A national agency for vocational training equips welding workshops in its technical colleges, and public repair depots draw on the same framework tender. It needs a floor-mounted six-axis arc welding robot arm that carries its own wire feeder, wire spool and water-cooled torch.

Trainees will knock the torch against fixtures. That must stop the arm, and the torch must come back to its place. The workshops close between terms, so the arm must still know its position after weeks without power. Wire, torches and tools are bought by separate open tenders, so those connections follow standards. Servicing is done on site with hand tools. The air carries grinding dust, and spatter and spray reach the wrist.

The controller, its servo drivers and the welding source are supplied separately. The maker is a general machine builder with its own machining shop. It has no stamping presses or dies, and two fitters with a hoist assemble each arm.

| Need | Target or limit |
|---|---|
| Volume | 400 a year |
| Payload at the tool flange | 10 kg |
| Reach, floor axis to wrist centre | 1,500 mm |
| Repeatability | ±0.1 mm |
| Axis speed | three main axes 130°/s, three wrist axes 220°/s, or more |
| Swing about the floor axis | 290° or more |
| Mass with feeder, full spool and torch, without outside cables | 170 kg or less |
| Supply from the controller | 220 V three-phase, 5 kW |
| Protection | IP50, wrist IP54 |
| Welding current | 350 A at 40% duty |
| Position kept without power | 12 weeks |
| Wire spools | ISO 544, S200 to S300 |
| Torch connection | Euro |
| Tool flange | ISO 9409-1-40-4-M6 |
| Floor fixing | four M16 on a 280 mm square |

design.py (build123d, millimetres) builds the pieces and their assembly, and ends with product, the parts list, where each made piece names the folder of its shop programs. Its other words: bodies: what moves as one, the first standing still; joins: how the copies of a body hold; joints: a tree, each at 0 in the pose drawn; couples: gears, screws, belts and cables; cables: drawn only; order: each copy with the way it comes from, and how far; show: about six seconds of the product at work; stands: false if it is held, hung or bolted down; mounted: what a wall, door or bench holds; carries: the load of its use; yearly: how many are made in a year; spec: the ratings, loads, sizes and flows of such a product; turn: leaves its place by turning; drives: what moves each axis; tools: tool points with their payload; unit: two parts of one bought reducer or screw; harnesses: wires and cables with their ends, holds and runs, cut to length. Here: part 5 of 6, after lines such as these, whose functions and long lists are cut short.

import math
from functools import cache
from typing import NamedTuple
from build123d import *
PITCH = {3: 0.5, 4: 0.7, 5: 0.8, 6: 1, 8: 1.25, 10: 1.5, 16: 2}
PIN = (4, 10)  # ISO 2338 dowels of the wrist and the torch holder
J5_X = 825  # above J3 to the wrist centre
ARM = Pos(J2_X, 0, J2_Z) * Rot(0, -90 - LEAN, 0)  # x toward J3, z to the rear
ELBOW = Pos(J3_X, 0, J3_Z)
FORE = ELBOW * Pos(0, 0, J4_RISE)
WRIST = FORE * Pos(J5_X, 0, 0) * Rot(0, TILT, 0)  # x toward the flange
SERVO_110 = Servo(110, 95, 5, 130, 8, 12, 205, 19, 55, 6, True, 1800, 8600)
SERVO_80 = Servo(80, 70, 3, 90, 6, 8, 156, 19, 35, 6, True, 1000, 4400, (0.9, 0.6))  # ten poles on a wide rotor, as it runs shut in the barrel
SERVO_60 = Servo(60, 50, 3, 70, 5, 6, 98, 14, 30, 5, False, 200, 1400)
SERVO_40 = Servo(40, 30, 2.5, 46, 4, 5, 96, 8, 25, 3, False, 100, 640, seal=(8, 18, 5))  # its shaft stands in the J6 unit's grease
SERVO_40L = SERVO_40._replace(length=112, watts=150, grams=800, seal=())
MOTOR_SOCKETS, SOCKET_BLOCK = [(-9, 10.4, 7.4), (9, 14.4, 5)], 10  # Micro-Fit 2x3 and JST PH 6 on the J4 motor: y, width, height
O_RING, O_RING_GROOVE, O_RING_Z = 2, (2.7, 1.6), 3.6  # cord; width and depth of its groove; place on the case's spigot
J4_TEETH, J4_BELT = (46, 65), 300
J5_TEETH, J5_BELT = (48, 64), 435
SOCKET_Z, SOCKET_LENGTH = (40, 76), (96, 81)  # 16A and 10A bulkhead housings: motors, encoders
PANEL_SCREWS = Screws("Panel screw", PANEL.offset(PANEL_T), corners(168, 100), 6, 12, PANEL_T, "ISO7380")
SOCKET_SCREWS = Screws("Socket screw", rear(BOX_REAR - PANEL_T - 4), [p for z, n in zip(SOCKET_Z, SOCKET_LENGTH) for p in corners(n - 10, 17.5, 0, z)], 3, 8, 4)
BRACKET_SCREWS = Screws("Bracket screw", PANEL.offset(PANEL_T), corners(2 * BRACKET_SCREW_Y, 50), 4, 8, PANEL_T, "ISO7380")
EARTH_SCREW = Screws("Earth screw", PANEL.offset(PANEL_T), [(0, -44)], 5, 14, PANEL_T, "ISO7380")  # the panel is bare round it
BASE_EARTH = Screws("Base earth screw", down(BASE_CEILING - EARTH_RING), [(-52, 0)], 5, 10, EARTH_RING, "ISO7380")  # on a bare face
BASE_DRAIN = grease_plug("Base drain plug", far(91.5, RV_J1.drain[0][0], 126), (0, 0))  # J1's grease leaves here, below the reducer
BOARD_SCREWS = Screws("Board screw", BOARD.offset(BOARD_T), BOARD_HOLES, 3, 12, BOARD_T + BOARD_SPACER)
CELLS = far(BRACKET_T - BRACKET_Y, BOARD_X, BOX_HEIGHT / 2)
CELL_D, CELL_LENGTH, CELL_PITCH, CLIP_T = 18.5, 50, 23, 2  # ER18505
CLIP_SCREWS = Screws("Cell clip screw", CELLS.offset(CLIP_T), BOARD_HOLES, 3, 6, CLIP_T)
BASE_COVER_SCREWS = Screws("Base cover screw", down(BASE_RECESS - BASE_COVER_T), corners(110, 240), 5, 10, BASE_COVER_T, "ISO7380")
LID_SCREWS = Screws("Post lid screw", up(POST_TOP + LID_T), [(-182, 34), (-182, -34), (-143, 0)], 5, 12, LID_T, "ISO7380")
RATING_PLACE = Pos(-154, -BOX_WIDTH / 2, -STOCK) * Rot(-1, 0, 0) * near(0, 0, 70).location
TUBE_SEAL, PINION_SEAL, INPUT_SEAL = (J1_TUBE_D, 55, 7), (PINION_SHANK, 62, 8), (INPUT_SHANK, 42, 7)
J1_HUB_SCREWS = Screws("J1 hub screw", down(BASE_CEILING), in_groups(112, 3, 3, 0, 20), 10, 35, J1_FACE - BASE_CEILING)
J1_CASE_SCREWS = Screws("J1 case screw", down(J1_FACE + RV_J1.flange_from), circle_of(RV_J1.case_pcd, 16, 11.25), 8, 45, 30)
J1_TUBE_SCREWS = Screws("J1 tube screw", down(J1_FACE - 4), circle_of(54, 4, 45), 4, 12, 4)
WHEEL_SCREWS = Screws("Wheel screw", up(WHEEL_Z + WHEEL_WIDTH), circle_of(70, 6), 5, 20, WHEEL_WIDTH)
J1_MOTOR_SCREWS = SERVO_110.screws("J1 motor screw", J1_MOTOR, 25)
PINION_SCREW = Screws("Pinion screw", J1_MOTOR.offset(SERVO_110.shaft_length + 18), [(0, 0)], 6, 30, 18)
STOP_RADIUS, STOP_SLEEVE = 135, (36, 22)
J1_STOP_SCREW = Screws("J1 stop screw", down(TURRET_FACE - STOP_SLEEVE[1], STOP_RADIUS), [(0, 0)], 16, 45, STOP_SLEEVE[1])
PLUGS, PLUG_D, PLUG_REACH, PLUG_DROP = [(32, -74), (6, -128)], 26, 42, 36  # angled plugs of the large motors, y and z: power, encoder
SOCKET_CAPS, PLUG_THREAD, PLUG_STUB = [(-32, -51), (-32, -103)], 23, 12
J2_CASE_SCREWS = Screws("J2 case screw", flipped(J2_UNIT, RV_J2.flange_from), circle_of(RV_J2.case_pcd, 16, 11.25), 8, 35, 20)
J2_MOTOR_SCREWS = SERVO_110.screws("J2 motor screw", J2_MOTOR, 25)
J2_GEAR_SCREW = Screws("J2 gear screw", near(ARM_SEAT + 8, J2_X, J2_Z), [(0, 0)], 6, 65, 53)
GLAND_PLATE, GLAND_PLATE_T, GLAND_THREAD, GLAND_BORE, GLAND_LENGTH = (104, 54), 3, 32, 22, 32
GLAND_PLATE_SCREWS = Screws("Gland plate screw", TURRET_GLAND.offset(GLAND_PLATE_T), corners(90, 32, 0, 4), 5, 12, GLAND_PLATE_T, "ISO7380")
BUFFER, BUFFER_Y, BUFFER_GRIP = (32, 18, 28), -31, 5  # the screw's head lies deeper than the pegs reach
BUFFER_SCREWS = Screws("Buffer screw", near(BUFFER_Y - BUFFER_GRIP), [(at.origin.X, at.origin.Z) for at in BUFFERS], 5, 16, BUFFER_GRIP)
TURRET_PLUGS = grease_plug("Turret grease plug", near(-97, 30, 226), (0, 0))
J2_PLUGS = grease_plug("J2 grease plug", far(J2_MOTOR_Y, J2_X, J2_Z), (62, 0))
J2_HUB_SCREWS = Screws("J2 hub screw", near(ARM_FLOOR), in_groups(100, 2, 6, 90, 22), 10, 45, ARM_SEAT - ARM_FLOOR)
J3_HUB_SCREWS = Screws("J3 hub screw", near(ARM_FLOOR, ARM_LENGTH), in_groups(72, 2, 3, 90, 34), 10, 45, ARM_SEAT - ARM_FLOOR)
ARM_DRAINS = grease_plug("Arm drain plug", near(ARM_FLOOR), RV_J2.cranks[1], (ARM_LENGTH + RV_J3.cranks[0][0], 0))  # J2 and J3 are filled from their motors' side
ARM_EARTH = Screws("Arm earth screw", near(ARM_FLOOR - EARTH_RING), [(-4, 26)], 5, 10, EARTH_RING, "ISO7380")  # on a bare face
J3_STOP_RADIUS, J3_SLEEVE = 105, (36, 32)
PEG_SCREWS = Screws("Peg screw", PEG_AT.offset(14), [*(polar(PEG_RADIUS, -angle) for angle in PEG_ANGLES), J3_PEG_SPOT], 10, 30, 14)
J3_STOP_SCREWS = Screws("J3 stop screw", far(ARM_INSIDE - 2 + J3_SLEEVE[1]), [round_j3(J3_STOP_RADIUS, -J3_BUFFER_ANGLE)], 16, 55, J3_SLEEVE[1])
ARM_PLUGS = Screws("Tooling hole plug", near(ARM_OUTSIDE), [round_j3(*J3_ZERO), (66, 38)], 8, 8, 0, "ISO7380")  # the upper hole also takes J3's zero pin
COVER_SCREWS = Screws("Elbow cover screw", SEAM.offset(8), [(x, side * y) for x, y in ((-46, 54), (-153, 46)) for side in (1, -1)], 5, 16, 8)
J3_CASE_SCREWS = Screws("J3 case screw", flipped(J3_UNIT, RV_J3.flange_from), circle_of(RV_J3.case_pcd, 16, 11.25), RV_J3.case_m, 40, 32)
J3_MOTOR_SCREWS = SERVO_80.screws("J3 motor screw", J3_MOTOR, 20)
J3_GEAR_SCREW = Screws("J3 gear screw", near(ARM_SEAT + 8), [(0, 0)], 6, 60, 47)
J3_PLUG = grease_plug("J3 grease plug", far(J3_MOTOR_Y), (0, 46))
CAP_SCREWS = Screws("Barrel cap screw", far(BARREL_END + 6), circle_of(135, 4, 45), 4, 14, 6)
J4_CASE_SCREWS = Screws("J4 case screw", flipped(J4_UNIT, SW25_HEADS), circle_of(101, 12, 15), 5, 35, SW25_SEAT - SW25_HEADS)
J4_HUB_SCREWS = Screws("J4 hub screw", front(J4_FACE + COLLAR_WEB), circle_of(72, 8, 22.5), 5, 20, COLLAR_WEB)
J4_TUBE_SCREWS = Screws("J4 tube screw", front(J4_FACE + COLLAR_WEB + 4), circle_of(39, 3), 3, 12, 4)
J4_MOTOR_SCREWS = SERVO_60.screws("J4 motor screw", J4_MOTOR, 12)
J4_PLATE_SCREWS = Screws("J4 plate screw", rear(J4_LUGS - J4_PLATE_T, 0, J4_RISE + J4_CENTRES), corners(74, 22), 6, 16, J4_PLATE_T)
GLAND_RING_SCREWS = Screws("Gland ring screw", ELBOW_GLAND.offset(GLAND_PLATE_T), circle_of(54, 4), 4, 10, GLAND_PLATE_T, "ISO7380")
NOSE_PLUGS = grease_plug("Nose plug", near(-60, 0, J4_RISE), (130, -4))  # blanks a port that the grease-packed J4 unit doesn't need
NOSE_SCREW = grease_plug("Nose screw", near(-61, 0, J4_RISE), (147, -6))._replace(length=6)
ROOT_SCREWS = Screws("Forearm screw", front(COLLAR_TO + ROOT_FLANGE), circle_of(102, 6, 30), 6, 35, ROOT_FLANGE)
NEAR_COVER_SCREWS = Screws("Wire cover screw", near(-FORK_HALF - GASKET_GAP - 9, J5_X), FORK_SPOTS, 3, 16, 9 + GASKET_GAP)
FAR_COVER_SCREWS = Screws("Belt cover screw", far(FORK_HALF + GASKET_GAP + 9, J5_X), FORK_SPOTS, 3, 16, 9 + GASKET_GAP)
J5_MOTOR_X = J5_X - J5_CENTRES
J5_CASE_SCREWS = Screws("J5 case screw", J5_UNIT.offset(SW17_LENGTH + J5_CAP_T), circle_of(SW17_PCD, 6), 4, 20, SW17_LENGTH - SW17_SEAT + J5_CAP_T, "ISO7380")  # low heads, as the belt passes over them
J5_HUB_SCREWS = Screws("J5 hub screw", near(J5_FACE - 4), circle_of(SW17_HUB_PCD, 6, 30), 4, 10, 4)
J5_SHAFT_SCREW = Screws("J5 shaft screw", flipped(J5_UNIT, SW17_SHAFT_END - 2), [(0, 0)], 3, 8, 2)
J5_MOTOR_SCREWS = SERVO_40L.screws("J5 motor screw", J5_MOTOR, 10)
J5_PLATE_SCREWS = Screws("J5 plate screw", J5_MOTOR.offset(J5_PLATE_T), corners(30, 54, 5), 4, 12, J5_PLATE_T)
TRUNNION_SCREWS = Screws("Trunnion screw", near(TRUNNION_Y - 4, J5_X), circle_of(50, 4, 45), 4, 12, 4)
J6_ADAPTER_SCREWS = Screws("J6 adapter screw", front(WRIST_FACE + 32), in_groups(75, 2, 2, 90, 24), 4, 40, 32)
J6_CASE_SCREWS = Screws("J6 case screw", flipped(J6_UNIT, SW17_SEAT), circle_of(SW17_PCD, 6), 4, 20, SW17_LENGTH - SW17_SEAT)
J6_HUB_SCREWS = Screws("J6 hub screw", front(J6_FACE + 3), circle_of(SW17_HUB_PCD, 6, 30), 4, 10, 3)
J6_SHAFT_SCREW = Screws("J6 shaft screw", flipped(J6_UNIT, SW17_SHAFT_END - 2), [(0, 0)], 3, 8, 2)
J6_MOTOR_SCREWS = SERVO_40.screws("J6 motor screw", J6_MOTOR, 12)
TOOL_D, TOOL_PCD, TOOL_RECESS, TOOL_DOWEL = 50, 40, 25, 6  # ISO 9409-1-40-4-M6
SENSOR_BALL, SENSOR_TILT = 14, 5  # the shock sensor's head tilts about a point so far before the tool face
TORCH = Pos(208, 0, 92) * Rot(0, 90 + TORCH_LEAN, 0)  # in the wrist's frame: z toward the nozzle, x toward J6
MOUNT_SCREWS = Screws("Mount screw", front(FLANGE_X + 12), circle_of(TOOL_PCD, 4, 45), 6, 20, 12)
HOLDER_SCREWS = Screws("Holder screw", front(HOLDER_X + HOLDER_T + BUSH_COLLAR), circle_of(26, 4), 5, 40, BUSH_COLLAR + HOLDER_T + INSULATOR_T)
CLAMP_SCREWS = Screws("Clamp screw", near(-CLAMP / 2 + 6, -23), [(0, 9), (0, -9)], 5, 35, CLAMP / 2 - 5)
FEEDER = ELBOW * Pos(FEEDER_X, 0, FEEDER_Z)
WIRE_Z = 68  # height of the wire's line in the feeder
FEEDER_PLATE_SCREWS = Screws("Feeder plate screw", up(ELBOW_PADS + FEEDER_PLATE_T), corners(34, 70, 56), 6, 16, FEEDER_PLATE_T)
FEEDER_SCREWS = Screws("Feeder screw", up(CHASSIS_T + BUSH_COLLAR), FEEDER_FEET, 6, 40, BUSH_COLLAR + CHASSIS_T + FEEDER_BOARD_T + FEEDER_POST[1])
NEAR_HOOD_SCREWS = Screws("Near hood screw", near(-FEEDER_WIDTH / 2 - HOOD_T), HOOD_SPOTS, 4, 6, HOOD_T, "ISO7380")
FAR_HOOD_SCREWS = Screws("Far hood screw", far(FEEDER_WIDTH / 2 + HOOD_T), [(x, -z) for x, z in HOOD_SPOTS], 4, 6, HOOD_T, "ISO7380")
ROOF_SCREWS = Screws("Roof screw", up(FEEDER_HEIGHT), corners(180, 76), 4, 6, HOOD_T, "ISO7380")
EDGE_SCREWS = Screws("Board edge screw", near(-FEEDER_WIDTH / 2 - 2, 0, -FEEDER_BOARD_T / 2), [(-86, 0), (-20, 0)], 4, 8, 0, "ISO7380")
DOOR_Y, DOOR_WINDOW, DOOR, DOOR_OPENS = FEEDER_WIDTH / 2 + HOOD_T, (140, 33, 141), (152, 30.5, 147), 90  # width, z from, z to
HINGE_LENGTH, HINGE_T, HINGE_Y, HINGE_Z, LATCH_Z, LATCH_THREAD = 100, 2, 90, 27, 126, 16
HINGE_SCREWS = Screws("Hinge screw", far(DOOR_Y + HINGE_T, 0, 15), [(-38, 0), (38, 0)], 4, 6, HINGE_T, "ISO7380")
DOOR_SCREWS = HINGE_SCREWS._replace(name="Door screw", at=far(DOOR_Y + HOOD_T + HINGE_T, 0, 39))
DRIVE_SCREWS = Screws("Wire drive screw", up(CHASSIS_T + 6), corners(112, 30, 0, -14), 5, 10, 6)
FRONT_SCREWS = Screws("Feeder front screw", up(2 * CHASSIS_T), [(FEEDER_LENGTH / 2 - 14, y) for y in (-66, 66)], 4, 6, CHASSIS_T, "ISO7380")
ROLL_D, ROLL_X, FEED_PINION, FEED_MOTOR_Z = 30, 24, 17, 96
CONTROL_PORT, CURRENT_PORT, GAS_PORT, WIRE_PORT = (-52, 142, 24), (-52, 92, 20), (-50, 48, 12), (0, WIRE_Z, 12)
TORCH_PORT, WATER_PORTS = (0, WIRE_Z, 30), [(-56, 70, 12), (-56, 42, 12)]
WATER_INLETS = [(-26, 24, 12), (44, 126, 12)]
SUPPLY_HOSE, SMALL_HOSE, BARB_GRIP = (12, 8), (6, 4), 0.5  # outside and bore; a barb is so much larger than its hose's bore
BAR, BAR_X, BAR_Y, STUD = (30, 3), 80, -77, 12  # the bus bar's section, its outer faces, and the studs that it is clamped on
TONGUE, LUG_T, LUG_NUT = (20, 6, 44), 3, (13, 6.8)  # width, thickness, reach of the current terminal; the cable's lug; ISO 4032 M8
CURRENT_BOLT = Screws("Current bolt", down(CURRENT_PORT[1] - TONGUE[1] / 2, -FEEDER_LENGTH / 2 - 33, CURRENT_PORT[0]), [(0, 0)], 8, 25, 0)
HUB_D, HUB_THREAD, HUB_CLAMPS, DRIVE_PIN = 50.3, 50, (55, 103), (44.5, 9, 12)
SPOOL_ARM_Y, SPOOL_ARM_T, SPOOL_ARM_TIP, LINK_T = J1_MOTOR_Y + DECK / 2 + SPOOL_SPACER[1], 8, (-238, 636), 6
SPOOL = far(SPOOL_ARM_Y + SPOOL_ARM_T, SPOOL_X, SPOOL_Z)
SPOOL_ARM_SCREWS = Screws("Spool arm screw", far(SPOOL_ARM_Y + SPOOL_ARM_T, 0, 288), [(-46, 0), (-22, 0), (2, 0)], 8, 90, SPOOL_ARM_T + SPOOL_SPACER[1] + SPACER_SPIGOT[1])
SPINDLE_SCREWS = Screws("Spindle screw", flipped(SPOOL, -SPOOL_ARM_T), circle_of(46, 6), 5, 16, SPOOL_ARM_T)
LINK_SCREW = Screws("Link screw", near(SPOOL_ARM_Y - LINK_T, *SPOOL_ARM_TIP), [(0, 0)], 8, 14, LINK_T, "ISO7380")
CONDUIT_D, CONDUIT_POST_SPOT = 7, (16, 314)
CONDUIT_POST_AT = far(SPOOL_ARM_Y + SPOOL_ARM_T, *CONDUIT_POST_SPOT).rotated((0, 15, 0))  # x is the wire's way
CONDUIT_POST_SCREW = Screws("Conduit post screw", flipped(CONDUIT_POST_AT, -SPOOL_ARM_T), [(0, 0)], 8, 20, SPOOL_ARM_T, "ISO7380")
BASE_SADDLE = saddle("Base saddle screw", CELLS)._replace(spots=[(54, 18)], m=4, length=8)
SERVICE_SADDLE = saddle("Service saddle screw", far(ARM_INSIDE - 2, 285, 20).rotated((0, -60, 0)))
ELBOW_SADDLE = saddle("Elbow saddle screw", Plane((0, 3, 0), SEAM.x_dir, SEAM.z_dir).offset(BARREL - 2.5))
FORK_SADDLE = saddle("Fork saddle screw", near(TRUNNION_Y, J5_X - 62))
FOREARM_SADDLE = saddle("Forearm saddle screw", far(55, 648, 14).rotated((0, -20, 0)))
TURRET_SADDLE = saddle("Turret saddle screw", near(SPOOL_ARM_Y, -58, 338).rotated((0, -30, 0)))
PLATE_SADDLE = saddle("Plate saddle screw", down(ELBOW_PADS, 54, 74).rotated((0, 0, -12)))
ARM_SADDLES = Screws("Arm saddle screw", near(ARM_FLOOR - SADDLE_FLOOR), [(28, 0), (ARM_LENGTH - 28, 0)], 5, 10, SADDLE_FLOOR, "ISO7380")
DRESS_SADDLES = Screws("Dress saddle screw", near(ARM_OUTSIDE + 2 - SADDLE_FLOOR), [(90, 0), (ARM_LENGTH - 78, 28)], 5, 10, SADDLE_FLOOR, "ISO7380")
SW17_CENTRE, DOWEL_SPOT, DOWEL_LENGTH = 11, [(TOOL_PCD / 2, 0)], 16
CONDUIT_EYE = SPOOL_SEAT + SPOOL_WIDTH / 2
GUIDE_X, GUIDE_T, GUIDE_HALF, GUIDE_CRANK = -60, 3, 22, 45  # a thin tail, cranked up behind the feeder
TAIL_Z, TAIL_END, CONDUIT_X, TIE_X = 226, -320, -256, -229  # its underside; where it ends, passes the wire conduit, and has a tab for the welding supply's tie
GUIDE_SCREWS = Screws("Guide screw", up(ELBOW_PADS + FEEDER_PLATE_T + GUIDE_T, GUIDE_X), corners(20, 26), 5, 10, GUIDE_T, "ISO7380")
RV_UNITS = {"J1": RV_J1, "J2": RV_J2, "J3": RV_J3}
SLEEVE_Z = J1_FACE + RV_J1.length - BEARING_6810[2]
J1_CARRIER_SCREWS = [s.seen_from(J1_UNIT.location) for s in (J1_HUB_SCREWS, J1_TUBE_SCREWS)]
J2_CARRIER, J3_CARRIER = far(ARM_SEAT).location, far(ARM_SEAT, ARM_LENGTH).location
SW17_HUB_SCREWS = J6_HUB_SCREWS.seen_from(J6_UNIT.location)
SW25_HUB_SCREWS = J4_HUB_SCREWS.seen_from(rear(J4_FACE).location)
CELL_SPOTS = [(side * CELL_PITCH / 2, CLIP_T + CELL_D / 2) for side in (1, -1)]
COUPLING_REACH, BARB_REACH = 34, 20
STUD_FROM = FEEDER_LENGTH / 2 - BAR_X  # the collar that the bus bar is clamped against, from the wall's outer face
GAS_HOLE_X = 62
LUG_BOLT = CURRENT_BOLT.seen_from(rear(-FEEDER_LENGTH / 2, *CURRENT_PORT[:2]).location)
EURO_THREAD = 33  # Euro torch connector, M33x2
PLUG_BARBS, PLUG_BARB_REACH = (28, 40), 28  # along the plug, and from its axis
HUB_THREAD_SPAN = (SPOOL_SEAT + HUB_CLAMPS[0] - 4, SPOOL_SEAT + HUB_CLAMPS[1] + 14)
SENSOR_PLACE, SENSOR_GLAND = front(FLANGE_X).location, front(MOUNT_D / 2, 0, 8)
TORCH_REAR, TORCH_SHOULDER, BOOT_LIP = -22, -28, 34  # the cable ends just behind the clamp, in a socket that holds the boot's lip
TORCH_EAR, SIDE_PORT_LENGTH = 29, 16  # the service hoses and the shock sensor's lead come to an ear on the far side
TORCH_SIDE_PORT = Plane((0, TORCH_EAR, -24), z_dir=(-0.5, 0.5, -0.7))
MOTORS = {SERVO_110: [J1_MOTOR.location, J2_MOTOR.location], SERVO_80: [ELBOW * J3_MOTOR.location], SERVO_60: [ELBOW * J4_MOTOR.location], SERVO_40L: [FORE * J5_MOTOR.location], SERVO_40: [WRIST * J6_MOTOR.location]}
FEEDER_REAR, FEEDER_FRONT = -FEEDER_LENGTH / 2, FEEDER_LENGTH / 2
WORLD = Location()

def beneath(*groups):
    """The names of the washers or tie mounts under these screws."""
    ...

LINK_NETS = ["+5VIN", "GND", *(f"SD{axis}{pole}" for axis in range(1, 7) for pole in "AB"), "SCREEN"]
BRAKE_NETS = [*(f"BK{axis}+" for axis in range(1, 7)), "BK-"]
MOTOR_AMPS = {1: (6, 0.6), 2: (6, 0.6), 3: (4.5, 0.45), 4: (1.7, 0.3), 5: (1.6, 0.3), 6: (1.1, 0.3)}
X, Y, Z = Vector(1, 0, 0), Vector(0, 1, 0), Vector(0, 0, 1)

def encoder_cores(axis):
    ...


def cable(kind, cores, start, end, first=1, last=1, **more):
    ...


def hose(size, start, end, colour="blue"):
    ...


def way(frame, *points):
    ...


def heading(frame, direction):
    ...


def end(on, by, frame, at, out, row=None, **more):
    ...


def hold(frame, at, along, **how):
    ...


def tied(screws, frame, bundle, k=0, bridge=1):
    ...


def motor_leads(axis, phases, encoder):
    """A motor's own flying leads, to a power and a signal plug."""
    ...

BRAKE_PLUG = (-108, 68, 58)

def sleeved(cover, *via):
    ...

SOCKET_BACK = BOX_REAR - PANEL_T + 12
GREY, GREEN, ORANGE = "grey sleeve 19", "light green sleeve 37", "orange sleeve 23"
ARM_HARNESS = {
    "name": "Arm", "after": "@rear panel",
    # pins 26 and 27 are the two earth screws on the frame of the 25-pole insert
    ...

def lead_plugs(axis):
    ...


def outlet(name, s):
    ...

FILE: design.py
def wrist_leads(axis, side, lead, holds, *via):
    """The flying leads of a wrist motor run back through the forearm and J4 to two plugs under the elbow's cover."""
    return {"name": f"J{axis} leads", "after": "@forearm", "ends": {**lead_plugs(axis), "motor": lead}, "holds": {"elbow": tied(ELBOW_SADDLE, ELBOW * Pos(0, 3 * side, 0), 5), **holds},
            "runs": [*([kind, 135 + 8 * side, *way(ELBOW, (-78, -30, 84 + 10 * side), (-92, -8, 54)), "elbow"] for kind in ("power", "signal")), sleeved("braid", "elbow", *via, "motor")], **motor_leads(axis, "AWG22", 3)}


J3_OUTLET = end("J3 motor case-1", "lead", MOTORS[SERVO_80][0], (SERVO_80.frame / 2 + 7, 0, SERVO_80.at(0.82) + SOCKET_BLOCK), Z, Y, pitch=0.6)
LEAD_HARNESSES = [
    {"name": "J3 leads", "after": "@J3 motor", "ends": {**lead_plugs(3), "motor": J3_OUTLET}, "holds": {"fork": hold(ELBOW, (-52, 40, 52), (-0.7, -0.3, 0.6))},
     "runs": [sleeved("braid", "motor", 120, *way(ELBOW, (-16, 90, 52)), "fork"), *(["fork", length, *way(ELBOW, (-78, 40, 78)), kind] for kind, length in (("power", 105), ("signal", 145)))], **motor_leads(3, "AWG16", 3)},
    wrist_leads(5, 1, outlet("J5", SERVO_40L), {}, 735, *way(FORE, (-10, 5, -2), (80, 3, 0), (200, 3, 0), (400, 8, -10))),
    wrist_leads(6, -1, outlet("J6", SERVO_40), {"cheek": tied(FORK_SADDLE, FORE, 5, bridge=-1)},
                824, *way(FORE, (-10, -2, -2), (80, -3, 0), (200, -3, 0), (400, -8, 6), (620, -20, 20), (J5_MOTOR_X, -26, 26), (J5_MOTOR_X + 38, -44, 14)), "cheek", 148, *way(FORE, (J5_X - 40, -62, 12), (J5_X - 10, -70, 14), (J5_X, -52, 0))),
]
PANEL_HARNESSES = [
    {"name": "Encoder link", "after": "Bracket screw-1",
     "ends": {"socket": end("Rear panel-1", "heavy-duty 25", WORLD, (SOCKET_BACK, 0, SOCKET_Z[1]), X, Y, drawn="Encoder socket-1", amps=5, mm2=0.5), "board": {"board": "Encoder board-1", "ref": "J1"},
              "brakes": end("Panel bracket-1", "Micro-Fit 2x4", WORLD, BRAKE_PLUG, Z, X, mates="Arm.brakes")},
     "runs": [sleeved("braid", "socket", 105, (-158, 14, 78), "board"), sleeved("ties", "socket", 150, (-166, 20, 94), (-122, 52, 96), "brakes")],
     "wires": [*([LINK_NETS[k - 1], f"socket.{k}", f"board.{k}", f"AWG24 {colour}", amps] for k, colour, amps in ((1, "red", 0.6), (2, "black", 0.6), (15, "grey", 0))),
               *([net, f"socket.{18 + k}", f"brakes.{k}", f"AWG22 {'blue' if k == 7 else 'red'}", 2.55 if k == 7 else 0.6] for k, net in enumerate(BRAKE_NETS, 1))],
     "cables": [cable("2x0.14 twisted pair cable", encoder_cores(axis)[2:4], "socket", "board", 2 * axis + 1, 2 * axis + 1, d=2.6) for axis in MOTOR_AMPS]},
    *({"name": f"Cell {k}", "after": "Bracket screw-1",
       "ends": {"cell": end(f"Backup cell-{3 - k}", "lead", CELLS.location, (CELL_LENGTH / 2, *CELL_SPOTS[2 - k]), X, Y), "board": {"board": "Encoder board-1", "ref": f"J{3 + k}", "keyed": "either cell may take either socket"}},
       "runs": [{"via": ["cell", 145, (-120, -44, 88 - 18 * k), (-126, 20, 80 - 14 * k), "board"], "cover": "twisted"}],
       "wires": [[f"CELL{k}", "cell.1", "board.1", "AWG26 red", 0.01], ["GND", "cell.2", "board.2", "AWG26 black", 0.01]]} for k in (1, 2)),
]
CONTROL_CORES = [("FEED+", "brown", 3.5), ("FEED-", "blue", 3.5), ("GAS+", "red", 0.25), ("GAS-", "black", 0.25)]
WELD_AMPS = 220  # 350 A at 40% duty heats as 220 A without end


def at_port(on, by, port, x, out, **more):
    return end(on, by, FEEDER, (x, *port[:2]), out, **more)


FEEDER_HARNESSES = [
    {"name": "Feeder control", "after": "Bar nut-2",
     "ends": {"socket": at_port("Control socket-1", "solder", CONTROL_PORT, FEEDER_REAR + 14, X, row=Y, pitch=3), "motor": end("Wire drive-1", "lead", FEEDER, (0, -52, FEED_MOTOR_Z + 50), Z, Y),
              "valve": end("Gas valve-1", "spade 4.8", FEEDER, (FEEDER_REAR + 28, GAS_PORT[0], GAS_PORT[1] - 25), X, Z, pitch=8)},
     "runs": [sleeved("twisted", "socket", 115, *way(FEEDER, (-50, -56, 156), (-14, -54, 170)), "motor"), sleeved("twisted", "socket", 175, *way(FEEDER, (-58, -64, 120), (-56, -66, 70), (-36, -66, 34)), "valve")],
     "wires": [[net, f"socket.{k + 1}", f"{('motor', 'valve')[k // 2]}.{k % 2 + 1}", f"0.75 mm2 {colour}", amps] for k, (net, colour, amps) in enumerate(CONTROL_CORES)]},
    *({"name": name, "after": "Bar nut-2", "ends": {"in": start, "out": finish}, "runs": [["in", length, *way(FEEDER, *points), "out"]], "cables": [hose(SMALL_HOSE, "in", "out")]} for name, start, finish, length, points in (
        ("Feeder gas", at_port("Gas valve-1", "fitting", GAS_PORT, FEEDER_REAR + 38, X), end("Torch socket-1", "fitting", FEEDER, (GAS_HOLE_X, 0, WIRE_Z - 5), -Z), 190, [(-10, -52, 32), (40, -42, 26), (62, -16, 32)]),
        ("Feeder water flow", at_port("Water inlet-1", "fitting", WATER_INLETS[0], FEEDER_REAR + BARB_REACH, X), at_port("Water coupling-2", "fitting", WATER_PORTS[1], FEEDER_FRONT - BARB_REACH, -X), 185, [(-40, -30, 21), (10, -56, 18), (52, -60, 36)]),
        ("Feeder water return", at_port("Water inlet-2", "fitting", WATER_INLETS[1], FEEDER_REAR + BARB_REACH, X), at_port("Water coupling-1", "fitting", WATER_PORTS[0], FEEDER_FRONT - BARB_REACH, -X), 290,
         [(-48, 38, 146), (-14, 10, 170), (26, -32, 166), (56, -54, 130), (58, -56, 92)]))),
]
COIL_TIES = [(-93, 493), (-126, 527), (-150, 561)]  # x and z: the spare length lies in three turns on the J1 motor, strapped to the spool arm
COIL_WAY = Vector(0.74, 0.66, 0.16)


def coil_turn(k):
    """One turn round the J1 motor, from a tie on."""
    x, z = COIL_TIES[k]
    return [((x + 50) / 2, 205, z + 16), (66, 150, z + 10), (56, 40, z - 4), (-40, -10, z - 12), (x - 60, 70, z + 4)]

DRESS_PACK = {
    "name": "Welding supply",  # from the coil it goes on to the welding source
    "ends": {"source": end(None, "open", WORLD, (92, 110, 560), (-0.3, 0.95, 0.1), body="turret"),
             "control": at_port("Control socket-1", "M23 7", CONTROL_PORT, FEEDER_REAR - 57, -X, drawn="Control plug-1"),
             "current": end("Current bolt-1", "ring M8", FEEDER * CURRENT_BOLT.at.location, (0, 0, -TONGUE[1]), -X, -Z, amps=400, mm2=70),
             "gas": at_port("Gas valve-1", "fitting", GAS_PORT, FEEDER_REAR - 22, -X), **{name: at_port(f"Water inlet-{k + 1}", "fitting", WATER_INLETS[k], FEEDER_REAR - COUPLING_REACH, -X) for k, name in enumerate(("flow", "return"))}},
    "holds": {**{f"coil {k}": hold(WORLD, (x, SPOOL_ARM_Y - 12, z), COIL_WAY, by="tape", on="Spool arm-1") for k, (x, z) in enumerate(COIL_TIES)},
              "turret": tied(TURRET_SADDLE, WORLD, 32), "arm foot": tied(DRESS_SADDLES, ARM, 32), "arm top": tied(DRESS_SADDLES, ARM, 32, 1),
              "plate": hold(ELBOW, (TIE_X, -GUIDE_HALF - 17, TAIL_Z + 14), Z, tie="Conduit guide-1"), "mouth": hold(WORLD, (-368, -42, 1147), (0.45, 0, 1))},
    "runs": [*([name, length, "mouth"] for name, length in (("control", 145), ("current", 132), ("gas", 142), ("flow", 139), ("return", 195))),
             sleeved(GREEN, "mouth", 60, "plate", 525, (-394, -95, 963), (-348, -145, 869), (-265, -186, 827), (-192, -190, 815), "arm top", 364, (4, -180, 601),
                     "arm foot", 760, (84, -195, 402), (0, -195, 350), (-108, -170, 306), (-188, -115, 278), (-210, -36, 272), (-180, 54, 282), (-122, 134, 300),
                     "turret", 625, (30, 160, 400), (54, 90, 480), (0, 0, 480), (-112, 30, 484), "coil 0", 710, *coil_turn(0), "coil 1", 770, *coil_turn(1), "coil 2", 320, coil_turn(2)[0], "source")],
    "wires": [["WELD", "source.1", "current.1", "70 mm2 black silicone", WELD_AMPS]],
    "cables": [cable("white 4x0.75 robot cable", CONTROL_CORES, "source", "control", 2, d=10), *(hose(SUPPLY_HOSE, "source", name) for name in ("gas", "flow", "return"))],
}
CRASH_CORES = [("CRASH+", "brown", 0.02), ("CRASH-", "blue", 0.02)]
TORCH_CABLE = [(134, -16, 1119), (182, -52, 1057), (219, -99, 994), (258, -148, 934), (315, -193, 886), (396, -215, 868), (482, -214, 868), (565, -194, 886), (641, -163, 913), (710, -120, 945), (775, -69, 969), (842, -27, 937)]
WRIST_LOOP = [(840, 43, 960), (869, 78, 1033), (912, 144, 1043), (836, 100, 1022), (756, 63, 999), (667, 55, 982), (578, 70, 971)]
FOREARM_LOOP = [(401, 74, 908), (296, 88, 913), (202, 93, 953), (115, 82, 1010), (16, 67, 1043)]
ELBOW_LOOP = [(-174, 75, 972), (-217, 80, 871), (-230, 80, 764), (-185, 75, 667), (-90, 74, 630), (0, 48, 615)]
TURRET_LOOP = [(30, -25, 600), (75, 20, 545)]
TORCH_HARNESSES = [
    {"name": "Torch cable",  # it hangs wide on the near side, so that it follows J4, J5 and J6 over their whole ranges
     "ends": {"feeder": at_port("Torch plug-1", "mould", TORCH_PORT, FEEDER_FRONT + 70, X), "torch": end("Torch body-1", "mould", WRIST * TORCH, (0, 0, TORCH_REAR), -Z)},
     "runs": [sleeved("spiral", "feeder", 1130, *TORCH_CABLE, "torch")],  # a ribbed spiral guard: a corrugated tube would crack where the wrist bends it most
     "wires": [["WELD", "feeder.1", "torch.1", "16 mm2 black PTFE", WELD_AMPS / 3] for _ in range(3)],  # laid along the water hoses, which cool them
     "cables": [hose((10, 6.5), "feeder", "torch", "black") for _ in range(4)]},  # water flow and return, gas, and the tube of the wire's liner
    *({"name": f"Torch water {k + 1}",
       "ends": {"feeder": at_port(f"Water coupling-{k + 1}", "fitting", port, FEEDER_FRONT + COUPLING_REACH, X), "plug": end("Torch plug-1", "fitting", FEEDER, (FEEDER_FRONT + 4 + PLUG_BARBS[k], 0, WIRE_Z - PLUG_BARB_REACH), -Z)},
       "runs": [["feeder", 380 - 80 * k, (80 - 12 * k, -60, 1127 - 18 * k), (102 - 14 * k, -60, 1059), (68, -48, 1007 + 14 * k), (28 + 14 * k, -20, 1053), "plug"]], "cables": [hose(SMALL_HOSE, "feeder", "plug")]} for k, port in enumerate(WATER_PORTS)),
    {"name": "Shock sensor lead",  # its two cores go on through the torch's ear, with the service hoses
     "ends": {"sensor": end("Shock sensor case-1", "lead", WRIST * SENSOR_PLACE * SENSOR_GLAND.location, (0, 0, 5), Z), "torch": end("Torch body-1", "mould", WRIST * TORCH, (11, TORCH_EAR, -23), X)},
     "runs": [["sensor", 125, "torch"]], "cables": [cable("2x0.25 robot cable", CRASH_CORES, "sensor", "torch", d=3.6)]},
    {"name": "Torch service",  # air blast and anti-spatter hoses, shock sensor, nozzle sensing; from the coil they go on to the cell
     "ends": {"torch": end("Torch body-1", "mould", WRIST * TORCH * TORCH_SIDE_PORT.location, (0, 0, SIDE_PORT_LENGTH), Z), "cell": end(None, "open", WORLD, (135, 135, 520), (-0.2, -0.9, 0.4), body="turret")},
     "holds": {"forearm": tied(FOREARM_SADDLE, FORE, 24, bridge=-1) | {"along": heading(FORE * FOREARM_SADDLE.at.location, (1, 0, 0.4))}, "plate": tied(PLATE_SADDLE, ELBOW, 24), "arm": tied(SERVICE_SADDLE, ARM, 24)},
     "runs": [sleeved(ORANGE, "torch", 730, *WRIST_LOOP, "forearm", 646, *FOREARM_LOOP, "plate", 743, *ELBOW_LOOP, "arm", 395, *TURRET_LOOP, "cell")],
     "wires": [["SENSE", "torch.3", "cell.3", "0.5 mm2 black flex", 0.1]],
     "cables": [*(hose(SMALL_HOSE, "torch", "cell", "orange") for _ in range(2)), cable("2x0.25 robot cable", CRASH_CORES, "torch", "cell", d=3.6)]},
]
HARNESSES = [ARM_HARNESS, *LEAD_HARNESSES, *PANEL_HARNESSES, *FEEDER_HARNESSES, DRESS_PACK, *TORCH_HARNESSES]
# The welding wire runs in a conduit 1850 long, as in a Bowden cable. Only its ends are held: a loose loop on the far side of the turret pays out as the arm reaches forward
CONDUIT_LOOP = [((140, 295, 298), (1, 0, -0.15)), ((250, 270, 215), (0, -0.3, -1)), ((140, 230, 130), (-1, -0.1, 0)), ((-7, 226, 220), (-0.7, 0, 0.7)), ((-193, 232, 395), (-0.62, 0, 0.78))]
WIRE_CONDUIT = {"d": CONDUIT_D, "finish": "black plastic", "through": [
    *(["turret", *way(CONDUIT_POST_AT.location, (x, 0, CONDUIT_EYE)), CONDUIT_POST_AT.x_dir] for x in (-12, 14)), *(["turret", *point] for point in CONDUIT_LOOP),
    ["elbow", *way(ELBOW, (CONDUIT_X, -4, TAIL_Z + GUIDE_T / 2)), (0.35, 0, 0.94)], ["elbow", *way(FEEDER, (FEEDER_REAR - 24, *WIRE_PORT[:2])), X]]}

# ---------------------------------------------------------------- product
RED, BLACK, DARK, BARE, STEEL = "#f0303c paint", "#16181c paint", "#2c3036 paint", "aluminium", "steel"
MADE = {
    "Base": ("cast iron", BLACK), "Post lid": ("mild steel S235", BLACK), "Rating plate": ("aluminium 5052-H32", BARE), "Rear panel": ("mild steel S235", BLACK),
    "Panel bracket": ("mild steel S235", "zinc steel"), "Encoder board": ("FR4", "green plastic"),
    "Centre wheel": ("case-hardening steel 16MnCr5", STEEL), "Pinion": ("case-hardening steel 16MnCr5", STEEL), "J1 cable tube": ("steel C45", "blackened steel"),
    "Turret": ("aluminium A356", RED), "Gland plate": ("mild steel S235", BLACK), "Lower arm": ("aluminium A356", RED), "Stop peg": ("steel C45", "blackened steel"),
    "J3 motor adapter": ("aluminium 6061-T6", BARE), "Elbow": ("aluminium A356", RED), "Barrel cap": ("aluminium A356", BLACK), "Elbow cover": ("aluminium A356", BLACK),
    "J4 motor plate": ("mild steel S235", "zinc steel"), "J4 motor pulley": ("aluminium 6061-T6", BARE), "J4 pulley": ("aluminium 6061-T6", BARE),
    "Collar": ("aluminium 6061-T6", BLACK), "J4 cable tube": ("acetal (POM)", "white plastic"), "Forearm": ("aluminium A356", RED), "Fork cover": ("aluminium A356", BLACK),
    "J5 motor plate": ("mild steel S235", "zinc steel"), "J5 motor pulley": ("aluminium 6061-T6", BARE), "J5 pulley": ("aluminium 7075-T6", BARE), "J5 bearing cap": ("steel C45", "blackened steel"),
    "Trunnion": ("steel C45", "blackened steel"), "Wrist body": ("aluminium A356", RED), "J6 motor adapter": ("aluminium 6061-T6", BARE), "Tool flange": ("stainless steel 303", "stainless steel"),
    "J5 shaft": ("steel C45", STEEL), "Torch insulator": ("phenolic laminate", "dark grey plastic"), "Torch holder": ("aluminium 6061-T6", BARE),
    "Feeder plate": ("structural steel S355", BLACK), "Conduit guide": ("mild steel S235", DARK), "Feeder post": ("aluminium 6061-T6", BARE), "Insulating board": ("acetal (POM)", "black plastic"),
    "Feeder chassis": ("steel DC01", DARK), "Feeder front": ("steel DC01", DARK), "Feeder hood": ("steel DC01", DARK), "Spool arm": ("structural steel S355", DARK), "Guide link": ("structural steel S355", DARK),
    "Fork gasket": ("rubber NBR", "black rubber"), "Spool spacer": ("steel C45", "blackened steel"), "Conduit post": ("aluminium 6061-T6", BARE), "Base cover": ("mild steel S235", BLACK),
    "J1 tube liner": ("acetal (POM)", "white plastic"), "Feeder door": ("steel DC01", DARK), "Bus bar": ("copper", "tin"), "Wrist gasket": ("rubber NBR", "black rubber"),
}
# Screws of reducers, gears, pulleys, motors, stops and the torch go in with medium threadlocker
# Flange sealant closes the carriers' faces and the J1 tube's flange against the grease, and the wrist's through holes against spray
SCREWS = {
    "base": [BASE_COVER_SCREWS, LID_SCREWS, PANEL_SCREWS, SOCKET_SCREWS, EARTH_SCREW, BRACKET_SCREWS, BOARD_SCREWS, CLIP_SCREWS, BASE_SADDLE, J1_TUBE_SCREWS, J1_HUB_SCREWS, BASE_DRAIN, BASE_EARTH],
    "turret": [J1_CASE_SCREWS, J1_MOTOR_SCREWS, J1_STOP_SCREW, TURRET_PLUGS, J2_PLUGS, GLAND_PLATE_SCREWS, BUFFER_SCREWS, J2_CASE_SCREWS, J2_MOTOR_SCREWS, SPOOL_ARM_SCREWS, LINK_SCREW,
               CONDUIT_POST_SCREW, SPINDLE_SCREWS, TURRET_SADDLE],
    "lower arm": [J2_HUB_SCREWS, J3_HUB_SCREWS, PEG_SCREWS, J3_STOP_SCREWS, ARM_DRAINS, ARM_EARTH, ARM_PLUGS, ARM_SADDLES, DRESS_SADDLES, SERVICE_SADDLE],
    "elbow": [J3_MOTOR_SCREWS, J3_CASE_SCREWS, CAP_SCREWS, COVER_SCREWS, GLAND_RING_SCREWS, NOSE_PLUGS, NOSE_SCREW, J3_PLUG, J4_CASE_SCREWS, J4_MOTOR_SCREWS, J4_PLATE_SCREWS,
              FEEDER_PLATE_SCREWS, GUIDE_SCREWS, FEEDER_SCREWS, NEAR_HOOD_SCREWS, FAR_HOOD_SCREWS, ROOF_SCREWS, EDGE_SCREWS, HINGE_SCREWS, CURRENT_BOLT, DRIVE_SCREWS, FRONT_SCREWS, ELBOW_SADDLE, PLATE_SADDLE],
    "forearm": [J4_HUB_SCREWS, J4_TUBE_SCREWS, ROOT_SCREWS, NEAR_COVER_SCREWS, FAR_COVER_SCREWS, J5_MOTOR_SCREWS, J5_PLATE_SCREWS, J5_CASE_SCREWS, TRUNNION_SCREWS, FORK_SADDLE, FOREARM_SADDLE],
    "wrist": [J5_HUB_SCREWS, J6_MOTOR_SCREWS, J6_ADAPTER_SCREWS, J6_CASE_SCREWS],
    "flange": [J6_HUB_SCREWS, MOUNT_SCREWS], "torch": [HOLDER_SCREWS, CLAMP_SCREWS], "door": [DOOR_SCREWS],
    "J1 input": [WHEEL_SCREWS], "J1 rotor": [PINION_SCREW], "J2 rotor": [J2_GEAR_SCREW], "J3 rotor": [J3_GEAR_SCREW], "J5 input": [J5_SHAFT_SCREW], "J6 rotor": [J6_SHAFT_SCREW],
}
TOOL_WAY, TORCH_WAY = Plane(WRIST).x_dir, Plane(WRIST * TORCH).z_dir


def bought(name, material, finish, grams, threads=None):
    return {"bought": name, "material": material, "finish": finish, "grams": grams, **({"threads": threads} if threads else {})}


def thread(d, pitch, z0, z1, male=False):
    return [{"male": male, "d": d, "pitch": pitch, "from": [0, 0, z0], "to": [0, 0, z1]}]


def servo_pieces(name, s):
    unit = f"AC servo motor {s.watts} W 220 V 3000 rpm, {s.frame} flange, with 24 V brake and 17-bit absolute encoder" + ", oil-seal type" * bool(s.seal)
    parts = {"case": ("aluminium", BLACK, 0.38), "rotor": (STEEL, STEEL, 0.18), "stator": (STEEL, "copper", 0.22), "bearing": (STEEL, STEEL, 0.01), "brake": (STEEL, "blackened steel", 0.14), "encoder": ("PBT", "black plastic", 0.06)}
    parts |= {"seal": ("rubber NBR", "black rubber", 0.002)} if s.seal else {}
    end = thread(s.end_screw, PITCH[s.end_screw], s.shaft_length, s.shaft_length - 3 * s.end_screw)
    sockets = [{"male": True, "d": PLUG_THREAD, "pitch": 1, "from": [s.frame / 2, y, z], "to": [s.frame / 2 + PLUG_STUB, y, z]} for y, z in PLUGS + SOCKET_CAPS if s is SERVO_110]
    return {f"{name} motor {part}": bought(unit, material, finish, round(share * s.grams), {"rotor": end, "case": sockets}.get(part)) for part, (material, finish, share) in parts.items()}


def rv_pieces(name, unit, grams, carrier, gear=None):
    shares = {"reducer case": 0.36, "carrier": 0.41, "main bearing": 0.04, "cycloidal disc": 0.042, "crankshaft": 0.012, "input gear": 0.03}
    steel = {f"{name} {part}": bought(unit, STEEL, STEEL, round(share * grams), {"carrier": carrier, "input gear": gear}.get(part)) for part, share in shares.items()}
    return {**steel, f"{name} output seal": bought(unit, "rubber NBR", "black rubber", round(0.002 * grams))}


def bulkhead(name, material, finish, grams, port, coupling=()):
    return bought(name, material, finish, grams, [*thread(port[2], 1.5, 0, -10, True), *coupling])


def lock_nut(d):
    return bought(f"lock nut M{d}x1.5", "brass", "nickel", d // 2, thread(d, 1.5, 0, 5))


HOLLOW_RV = "hollow cycloidal reducer of the RV-C kind, 200 across, 32.54:1, 360 N m, with output seal"
SW25, SW17 = "hollow strain wave reducer size 25, 50:1, with sealed crossed roller bearing", "strain wave reducer size 17, 50:1, with sealed crossed roller bearing"
WIRE_DRIVE, BRAKE_HUB, MIG_TORCH = "four-roll wire drive with 24 V 80 W disc motor and gearbox", "spool hub with friction brake and drive pin, for ISO 544 spools S200 to S300", "water-cooled robot MIG torch 350 A"
SHOCK_SENSOR, PULLEY_BEARING = f"sprung torch shock sensor, {SENSOR_TILT} degrees each way, with a 24 V break contact", "sealed flanged ball bearing F688-2RS, 8 x 16 x 5"
TRUNNION_BEARING = "sealed ball bearing 6805-2RS, 25 x 37 x 7"
DOOR_HINGE, DOOR_LATCH = f"hinge {HINGE_LENGTH} long with a stop at {DOOR_OPENS} degrees", "quarter-turn latch with wing knob and detent, 16 hole"
STUD_THREAD = thread(STUD, 1.5, -STUD_FROM, -STUD_FROM - 12, True)
BOUGHT = {
    **{s.name: {"bought": f"{s.standard} M{s.m}x{s.length}", "finish": "zinc steel"} for group in SCREWS.values() for s in group},
    **servo_pieces("Main", SERVO_110), **servo_pieces("J3", SERVO_80), **servo_pieces("J4", SERVO_60), **servo_pieces("J5", SERVO_40L), **servo_pieces("J6", SERVO_40),
    "J1 input bearing": bought(HOLLOW_RV, STEEL, STEEL, 52),
    **rv_pieces("J1", HOLLOW_RV, 12500, [t for s in J1_CARRIER_SCREWS for t in s.threads()], WHEEL_SCREWS.seen_from(Pos(0, 0, SLEEVE_Z)).threads()),
    **rv_pieces("J2", "cycloidal reducer of the RV-60N class, 121:1, 600 N m, with output seal", 8900, J2_HUB_SCREWS.seen_from(J2_CARRIER).threads()),
    **rv_pieces("J3", "cycloidal reducer of the RV-25N class, 81:1, 245 N m, with output seal", 3800, J3_HUB_SCREWS.seen_from(J3_CARRIER).threads()),
    "J4 flexspline": bought(SW25, STEEL, STEEL, 900), "J4 circular spline": bought(SW25, STEEL, STEEL, 600, SW25_HUB_SCREWS.threads()),
    "J4 crossed roller bearing": bought(SW25, STEEL, STEEL, 180), "J4 wave generator": bought(SW25, STEEL, STEEL, 400),
    "Wrist circular spline": bought(SW17, STEEL, STEEL, 400), "Wrist flexspline": bought(SW17, STEEL, STEEL, 90, SW17_HUB_SCREWS.threads()),
    "Wrist crossed roller bearing": bought(SW17, STEEL, STEEL, 75), "Wrist wave generator": bought(SW17, STEEL, STEEL, 65),
    "Sleeve bearing inner ring": bought("ball bearing 6810, 50 x 65 x 7", STEEL, STEEL, 20), "Sleeve bearing outer ring": bought("ball bearing 6810, 50 x 65 x 7", STEEL, STEEL, 32),
    "Pulley bearing inner ring": bought(PULLEY_BEARING, STEEL, STEEL, 1.5), "Pulley bearing outer ring": bought(PULLEY_BEARING, STEEL, STEEL, 3),
    "Bearing spacer": bought("spacer ring 8 x 10 x 1.5", STEEL, STEEL, 0.3),
    "Trunnion bearing inner ring": bought(TRUNNION_BEARING, STEEL, STEEL, 9), "Trunnion bearing outer ring": bought(TRUNNION_BEARING, STEEL, STEEL, 13),
    **{name: bought("shaft seal {} x {} x {}".format(*size), "rubber FKM", "black rubber", 12) for name, size in (("Tube seal", TUBE_SEAL), ("Pinion seal", PINION_SEAL), ("Input seal", INPUT_SEAL))},
    "J4 belt": bought(f"timing belt HTD {J4_BELT}-3M-6", "rubber CR", "black rubber", 5), "J5 belt": bought(f"timing belt HTD {J5_BELT}-3M-6", "rubber CR", "black rubber", 7),
    "Set screw": {"bought": "ISO4026 M4x6"}, "Dowel": {"bought": f"ISO2338 {TOOL_DOWEL}x{DOWEL_LENGTH}"},
    **{name: {"bought": "ISO2338 {}x{}".format(*PIN)} for name in ("J5 hub dowel", "Holder dowel")},
    "Rivet": bought("round-head drive rivet ISO 8746 2 x 5", STEEL, "zinc steel", 0.2),
    "Motor socket": bought("heavy-duty bulkhead connector, housing 16A, 25 poles and earth, 10 A 250 V", "aluminium", "light grey paint", 150),
    "Encoder socket": bought("heavy-duty bulkhead connector, housing 10A, 25-pole D-sub insert, 5 A", "aluminium", "light grey paint", 120),
    "Drive nut": {"bought": "CLINCH M5"}, "Front nut": {"bought": "CLINCH M4"}, "Hood nut": {"bought": "CLINCH M4"}, "Roof nut": {"bought": "CLINCH M4"}, "Hinge nut": {"bought": "CLINCH M4"},
    "Earth nut": {"bought": "ISO4032 M5"}, "Lug nut": {"bought": "ISO4032 M8"},
    "Seal washer": bought("copper sealing ring DIN 7603 A 6 x 10 x 1", "copper", "copper", 0.4),
    "Feeder bush": bought("insulating collar bush for M6", "phenolic laminate", "brown plastic", 1.5), "Holder bush": bought("insulating collar bush for M5", "phenolic laminate", "brown plastic", 0.7),
    **{f"{name} O-ring": bought(f"O-ring {rv.body - 4} x {O_RING}", "rubber NBR", "black rubber", 2) for name, rv in RV_UNITS.items()},
    "Board spacer": bought("brass spacer 6 x 3.2 x 6", "brass", "nickel", 1), "Cell clip": bought("clip for two 18505 cells", "PA6", "black plastic", 14),
    "Backup cell": bought("lithium cell ER18505 3.6 V 4 Ah, not rechargeable, with fuse and leads", STEEL, "blue plastic", 30),
    "Saddle": bought("screw-on cable tie mount 22 x 15", "PA6", "black plastic", 2), "Heavy saddle": bought("heavy-duty screw-on mount 40 x 20 for 7.6 ties", "PA6-GF30", "black plastic", 8),
    "Grommet": bought("push-in cable grommet, 14 hole, 11 bore", "rubber CR", "black rubber", 2),
    **{f"{name} buffer": bought("polyurethane buffer on a steel sleeve {} x {}, 92 Shore A".format(*size), "TPU", finish, grams)
       for name, size, finish, grams in (("J1", STOP_SLEEVE, "#d8cc50 plastic", 32), ("J3", J3_SLEEVE, "black plastic", 46))},
    "J2 buffer": bought("polyurethane buffer block {} x {} x {}, 92 Shore A".format(*BUFFER), "TPU", "#f0dc60 plastic", 17),
    "Shock sensor case": bought(SHOCK_SENSOR, "aluminium", BARE, 190), "Shock sensor head": bought(SHOCK_SENSOR, STEEL, STEEL, 130, HOLDER_SCREWS.seen_from(SENSOR_PLACE).threads()),
    "Hinge leaf": bought(DOOR_HINGE, "zinc", BLACK, 45), "Hinge flap": bought(DOOR_HINGE, "zinc", BLACK, 25), "Latch nut": lock_nut(LATCH_THREAD),
    "Latch case": bought(DOOR_LATCH, "zinc", "chrome", 15, thread(LATCH_THREAD, 1.5, 0, -10, True)), "Latch knob": bought(DOOR_LATCH, "zinc", BLACK, 18), "Latch cam": bought(DOOR_LATCH, STEEL, "zinc steel", 10),
    "Turret gland": bought("cable gland M32x1.5", "PA6", "#7c8698 plastic", 30, thread(GLAND_THREAD, 1.5, 0, -10, True)), "Gland nut": lock_nut(GLAND_THREAD),
    "Elbow gland": bought("flanged cable gland, size M32", "PA6", "#3c4250 plastic", 40),
    "Motor plug": bought("right-angled circular plug M23", "zinc", "#4a5040 paint", 90, thread(PLUG_THREAD, 1, 1, PLUG_STUB)),
    "Socket cap": bought("blanking cap M23", "aluminium", "#9aa4b8 paint", 20, thread(PLUG_THREAD, 1, 0, PLUG_STUB - 1)),
    "Torch body": bought(MIG_TORCH, "brass", "black plastic", 420), "Torch nut": bought(MIG_TORCH, "PA6", "dark grey plastic", 20), "Torch neck": bought(MIG_TORCH, "stainless steel 304", "chrome", 380),
    "Torch boot": bought(MIG_TORCH, "rubber CR", "black rubber", 30), "Contact tip": bought(MIG_TORCH, "copper", "copper", 10), "Gas nozzle": bought(MIG_TORCH, "copper", "nickel", 90),
    "Wire drive": bought(WIRE_DRIVE, "PA6-GF30", "grey plastic", 2300), "Feed pinion": bought(WIRE_DRIVE, STEEL, STEEL, 18), "Feed roll": bought(WIRE_DRIVE, STEEL, STEEL, 80),

    "Control socket": bulkhead("circular panel socket, 7 poles", "zinc", "nickel", 40, CONTROL_PORT, thread(PLUG_THREAD, 1, 3, 14, True)),
    "Control plug": bought("circular plug, 7 poles", "zinc", "nickel", 70, thread(PLUG_THREAD, 1, 0, 11)), "Control socket nut": lock_nut(CONTROL_PORT[2]),
    "Current socket": bulkhead("insulated welding current terminal 400 A, with M8 tongue and M12 stud", "brass", "nickel", 130, CURRENT_PORT, STUD_THREAD + LUG_BOLT._replace(length=TONGUE[1] - 2 * PITCH[8]).threads()),
    "Current socket nut": lock_nut(CURRENT_PORT[2]), "Bar nut": lock_nut(STUD),
    "Gas valve": bought("gas solenoid valve 24 V 6 W, inlet for 12x8 hose, outlet for 6x4", "brass", "brass", 130, thread(GAS_PORT[2], 1.5, 0, 12, True)), "Wire inlet": bulkhead("insulated wire conduit coupling, with a steel guide inside", "PA6-GF30", "black plastic", 20, WIRE_PORT),
    "Water coupling": bulkhead("bulkhead quick coupling for 6x4 hose", "brass", "nickel", 35, WATER_PORTS[0]), "Fitting nut": lock_nut(GAS_PORT[2]),
    "Water inlet": bulkhead("reducing bulkhead quick coupling, 12x8 hose to 6x4", "brass", "nickel", 38, WATER_INLETS[0]),
    "Torch socket": bulkhead("insulated Euro torch socket with M12 stud", "brass", "black plastic", 200, TORCH_PORT, thread(EURO_THREAD, 2, 4, 20, True) + STUD_THREAD), "Torch socket nut": lock_nut(TORCH_PORT[2]),
    "Torch plug": bought("Euro torch plug", "brass", "black plastic", 180, thread(EURO_THREAD, 2, 0, 16)),
    "Spool spindle": bought(BRAKE_HUB, STEEL, "blackened steel", 620, SPINDLE_SCREWS.seen_from(SPOOL.location).threads()),
    "Spool hub": bought(BRAKE_HUB, "PA6", "black plastic", 260, thread(HUB_THREAD, 3, *HUB_THREAD_SPAN, True)),
    "Spool nut": bought(f"spool retaining nut M{HUB_THREAD}x3", "PA6", "black plastic", 30, thread(HUB_THREAD, 3, 0, 14)), "Spool": bought("spool of 1.0 welding wire, 220 x 78", "PS", "#262c38 plastic", 8000),
}


def one(*names):
    return [name if name[-2] == "-" else f"{name}-1" for name in names]


def every(name, count, first=1):
    return [f"{name}-{k}" for k in range(first, first + count)]


def stator_side(name, k=1):
    return [f"{name} motor {part}-{k}" for part in ("case", "stator", "brake", "encoder")] + every(f"{name} motor bearing", 2, 2 * k - 1)


def motor(name, k=1):
    return stator_side(name, k) + [f"{name} motor rotor-{k}"]


def case_side(name):
    return one(f"{name} reducer case", f"{name} output seal")


def carrier_side(name):
    return [f"{name} carrier-1", *every(f"{name} main bearing", 2), *every(f"{name} cycloidal disc", 2), *every(f"{name} crankshaft", len(RV_UNITS[name].cranks))]


def wrist_unit(k):
    return [f"Wrist {part}-{k}" for part in ("circular spline", "flexspline", "crossed roller bearing", "wave generator")]


def rings(name, k=1):
    return [f"{name} bearing {ring} ring-{k}" for ring in ("inner", "outer")]


REAR_HOOD_NUTS, FRONT_WALL_NUTS = (every("Hood nut", 2, k) + every("Hood nut", 2, k + 4) for k in (1, 3))
FLOOR_NUTS = every("Drive nut", 4) + every("Front nut", 2)
REAR_ROOF_NUTS, FRONT_ROOF_NUTS = every("Roof nut", 2, 2), one("Roof nut", "Roof nut-4")
CHASSIS_NUTS, FRONT_NUTS = FLOOR_NUTS + REAR_HOOD_NUTS + REAR_ROOF_NUTS, FRONT_WALL_NUTS + FRONT_ROOF_NUTS
BODIES = {
    "base": one("Base"),
    "turret": one("Turret", "J1 O-ring", "J2 O-ring", "Sleeve bearing outer ring", "Tube seal", "J1 tube liner", "Pinion seal", "J1 buffer", "Gland plate", "Turret gland", "Gland nut", "Input seal",
                  "Spool arm", "Guide link", "Spool spindle", "Conduit post", "Set screw-4") + every("Spool spacer", 3) + every("J2 buffer", 2) + every("Grommet", 2)
              + case_side("J1") + case_side("J2") + stator_side("Main") + stator_side("Main", 2) + every("Motor plug", 4) + every("Socket cap", 4),
    "lower arm": one("Lower arm", "J3 buffer") + every("Stop peg", 3) + carrier_side("J2") + carrier_side("J3"),
    "elbow": one("Elbow", "J3 O-ring", "J3 motor adapter", "Input seal-2", "Barrel cap", "Elbow cover", "Elbow gland", "J4 flexspline", "J4 crossed roller bearing", "J4 motor plate", "J4 belt",
                 "Feeder plate", "Conduit guide", "Insulating board", "Feeder chassis", "Feeder front", "Feeder hood", "Hinge leaf", "Wire drive", "Control socket", "Control plug", "Control socket nut", "Current socket", "Current socket nut",
                 "Lug nut", "Bus bar", "Gas valve", "Wire inlet", "Torch socket", "Torch socket nut", "Torch plug") + case_side("J3") + stator_side("J3") + stator_side("J4") + every("Feeder post", 4)
             + CHASSIS_NUTS + FRONT_NUTS + every("Hinge nut", 2) + every("Feeder bush", 4) + every("Water coupling", 2) + every("Water inlet", 2) + every("Fitting nut", 6) + every("Bar nut", 2),
    "forearm": one("Forearm", "J4 circular spline", "Collar", "J4 cable tube", "Fork cover", "Fork cover-2", "Fork gasket", "Fork gasket-2", "J5 motor plate", "J5 belt", "J5 bearing cap", "Wrist circular spline",
                   "Wrist crossed roller bearing", "Trunnion", "Trunnion bearing inner ring") + every("Pulley bearing outer ring", 2) + stator_side("J5"),
    "wrist": one("Wrist body", "Wrist gasket", "Wrist flexspline", "Trunnion bearing outer ring", "J6 motor adapter", "J6 motor seal", "Wrist circular spline-2", "Wrist crossed roller bearing-2") + every("J5 hub dowel", 2) + stator_side("J6"),
    "flange": one("Tool flange", "Wrist flexspline-2", "Dowel", "Shock sensor case"),
    "torch": one("Shock sensor head", "Torch insulator", "Torch holder", "Torch body", "Torch boot", "Torch nut", "Torch neck", "Contact tip", "Gas nozzle") + every("Holder bush", 4) + every("Holder dowel", 2),
    "door": one("Feeder door", "Hinge flap", "Latch case", "Latch nut") + every("Hinge nut", 2, 3), "latch": one("Latch knob", "Latch cam"),
    "J1 input": one("J1 input gear", "Centre wheel", "Sleeve bearing inner ring"),
    "J1 rotor": one("Main motor rotor", "Pinion"), "J2 rotor": one("Main motor rotor-2", "J2 input gear"), "J3 rotor": one("J3 motor rotor", "J3 input gear"),
    "J4 input": one("J4 wave generator", "J4 pulley", "Set screw-2"), "J4 rotor": one("J4 motor rotor", "J4 motor pulley", "Set screw"),
    "J5 input": one("Wrist wave generator", "J5 pulley", "J5 shaft") + every("Pulley bearing inner ring", 2) + every("Bearing spacer", 2), "J5 rotor": one("J5 motor rotor", "J5 motor pulley", "Set screw-3"),
    "J6 rotor": one("J6 motor rotor", "Wrist wave generator-2"),
    "spool": one("Spool", "Spool hub", "Spool nut"), "wire feed": one("Feed pinion"), **{f"roll {k}": [f"Feed roll-{k}"] for k in (1, 2, 3, 4)},
}


def hinge(name, on, moves, place, axis, **more):
    return {"name": name, "type": "hinge", "on": on, "moves": moves, "at": place.position, "axis": axis, **more}


def put(copies, way=None, travel=60):
    return {"put": [copies if copies[0] == "@" else one(copies)[0]] if isinstance(copies, str) else copies, **({"from": way, "travel": travel} if way else {})}


def lead_in(copy, *moves):
    return {**put(copy), "path": list(moves)}


def screw_in(screws, frame=Location()):
    return put(screws.copies, Plane(frame * screws.at.location).z_dir, screws.length + 1)


def fasten(screws, frame=Location()):
    """First the washers or tie mounts, then their screws."""
    return put(beneath(screws), Plane(frame * screws.at.location).z_dir, 20), screw_in(screws, frame)


def group(name, *steps):
    return {"group": name, "steps": list(steps)}


# A belt isn't wound: it is slipped over its pulleys with the motor slid in, and tightened in the plate's slots
ORDER = [
    group("J1 input", put("J1 input gear"), put("Centre wheel", Z), screw_in(WHEEL_SCREWS), put(rings("Sleeve"), Z)),
    group("turret casting", put("Turret"), put("J1 tube liner", -Z, 90), put("Tube seal", -Z, 90), put("Pinion seal", Z), put("Input seal", Y), *fasten(TURRET_PLUGS), *fasten(J2_PLUGS), put("Grommet", -X, 20), put("Grommet-2", Y, 20)),
    group("turret", put([*case_side("J1"), "J1 input bearing-1", *carrier_side("J1")]), put("J1 O-ring", Z), put("J1 cable tube", -Z, 140), screw_in(J1_TUBE_SCREWS), put("@J1 input", Z, 90), put("@turret casting", Z, 90), screw_in(J1_CASE_SCREWS),
          put("J1 buffer", -Z), screw_in(J1_STOP_SCREW)),
    put("Base"), put("Post lid", Z), screw_in(LID_SCREWS), put("Rating plate", -Y), put(every("Rivet", 4), Plane(RATING_PLACE).z_dir, 10), *fasten(BASE_DRAIN),
    put("@turret", Z, 120), screw_in(J1_HUB_SCREWS), screw_in(BASE_EARTH),
    group("J1 motor", put(motor("Main")), put("Pinion", -Z), *fasten(PINION_SCREW), put(every("Motor plug", 2) + every("Socket cap", 2), -X)),
    put("@J1 motor", Z, 300), screw_in(J1_MOTOR_SCREWS),
    *(group(f"{name} reducer", put(case_side(name) + carrier_side(name)), put(f"{name} O-ring", Y)) for name in ("J2", "J3")),
    put("@J2 reducer", -Y, 100), screw_in(J2_CASE_SCREWS), put(every("J2 buffer", 2), -Y), screw_in(BUFFER_SCREWS),
    group("J2 motor", put(motor("Main", 2)), put("J2 input gear", -Y), *fasten(J2_GEAR_SCREW), put(every("Motor plug", 2, 3) + every("Socket cap", 2, 3), -Z)),
    put("@J2 motor", Y, 200), screw_in(J2_MOTOR_SCREWS),
    group("gland plate", put("Gland plate"), put("Turret gland", -Y), put("Gland nut", Y)), put("@gland plate", -Y, 120), screw_in(GLAND_PLATE_SCREWS),
    group("lower arm", put("Lower arm"), put(every("Stop peg", 3), Y), screw_in(PEG_SCREWS, ARM), put("J3 buffer", Y), screw_in(J3_STOP_SCREWS, ARM),
          *(step for screws in (ARM_SADDLES, DRESS_SADDLES, SERVICE_SADDLE, ARM_DRAINS) for step in fasten(screws, ARM)), *(screw_in(screw, ARM) for screw in (ARM_EARTH, ARM_PLUGS))),
    put("@lower arm", -Y, 100), screw_in(J2_HUB_SCREWS, ARM),
    group("J3 adapter", put("J3 motor adapter"), put("Input seal-2", Y), *fasten(J3_PLUG)),
    group("J3 motor", put(motor("J3")), put("J3 input gear", -Y), *fasten(J3_GEAR_SCREW), put("@J3 adapter", -Y, 100), screw_in(J3_MOTOR_SCREWS)),
    group("J4 unit", put(one("J4 flexspline", "J4 circular spline", "J4 crossed roller bearing", "J4 wave generator")), put("J4 pulley", -X), put("Set screw-2", -Y, 20)),
    group("J4 motor", put(motor("J4")), put("J4 motor plate", X), screw_in(J4_MOTOR_SCREWS), put("J4 motor pulley", X), put("Set screw", -Z, 20)),
    group("elbow", put("Elbow"), *fasten(NOSE_PLUGS), *fasten(NOSE_SCREW), *fasten(ELBOW_SADDLE), put("@J3 motor", -Y, 240), put("@J3 reducer", -Y, 80), screw_in(J3_CASE_SCREWS),
          put("@J4 unit", X, 100), screw_in(J4_CASE_SCREWS), put("@J4 motor", -X, 220), {"put": ["J4 belt-1"], "in_place": "wound"}, screw_in(J4_PLATE_SCREWS), put("Elbow gland", -Y), screw_in(GLAND_RING_SCREWS)),
    put("@elbow", Y, 100), screw_in(J3_HUB_SCREWS, ARM),
    put("Collar", X), screw_in(J4_HUB_SCREWS), put("J4 cable tube", X, 150), screw_in(J4_TUBE_SCREWS),
    group("J5 input", put("J5 shaft"), put("J5 pulley", Y), put(rings("Pulley", 2), -Y), put("Bearing spacer-2", -Y), put("J5 bearing cap", -Y), put(rings("Pulley"), -Y), put("Bearing spacer", -Y)),
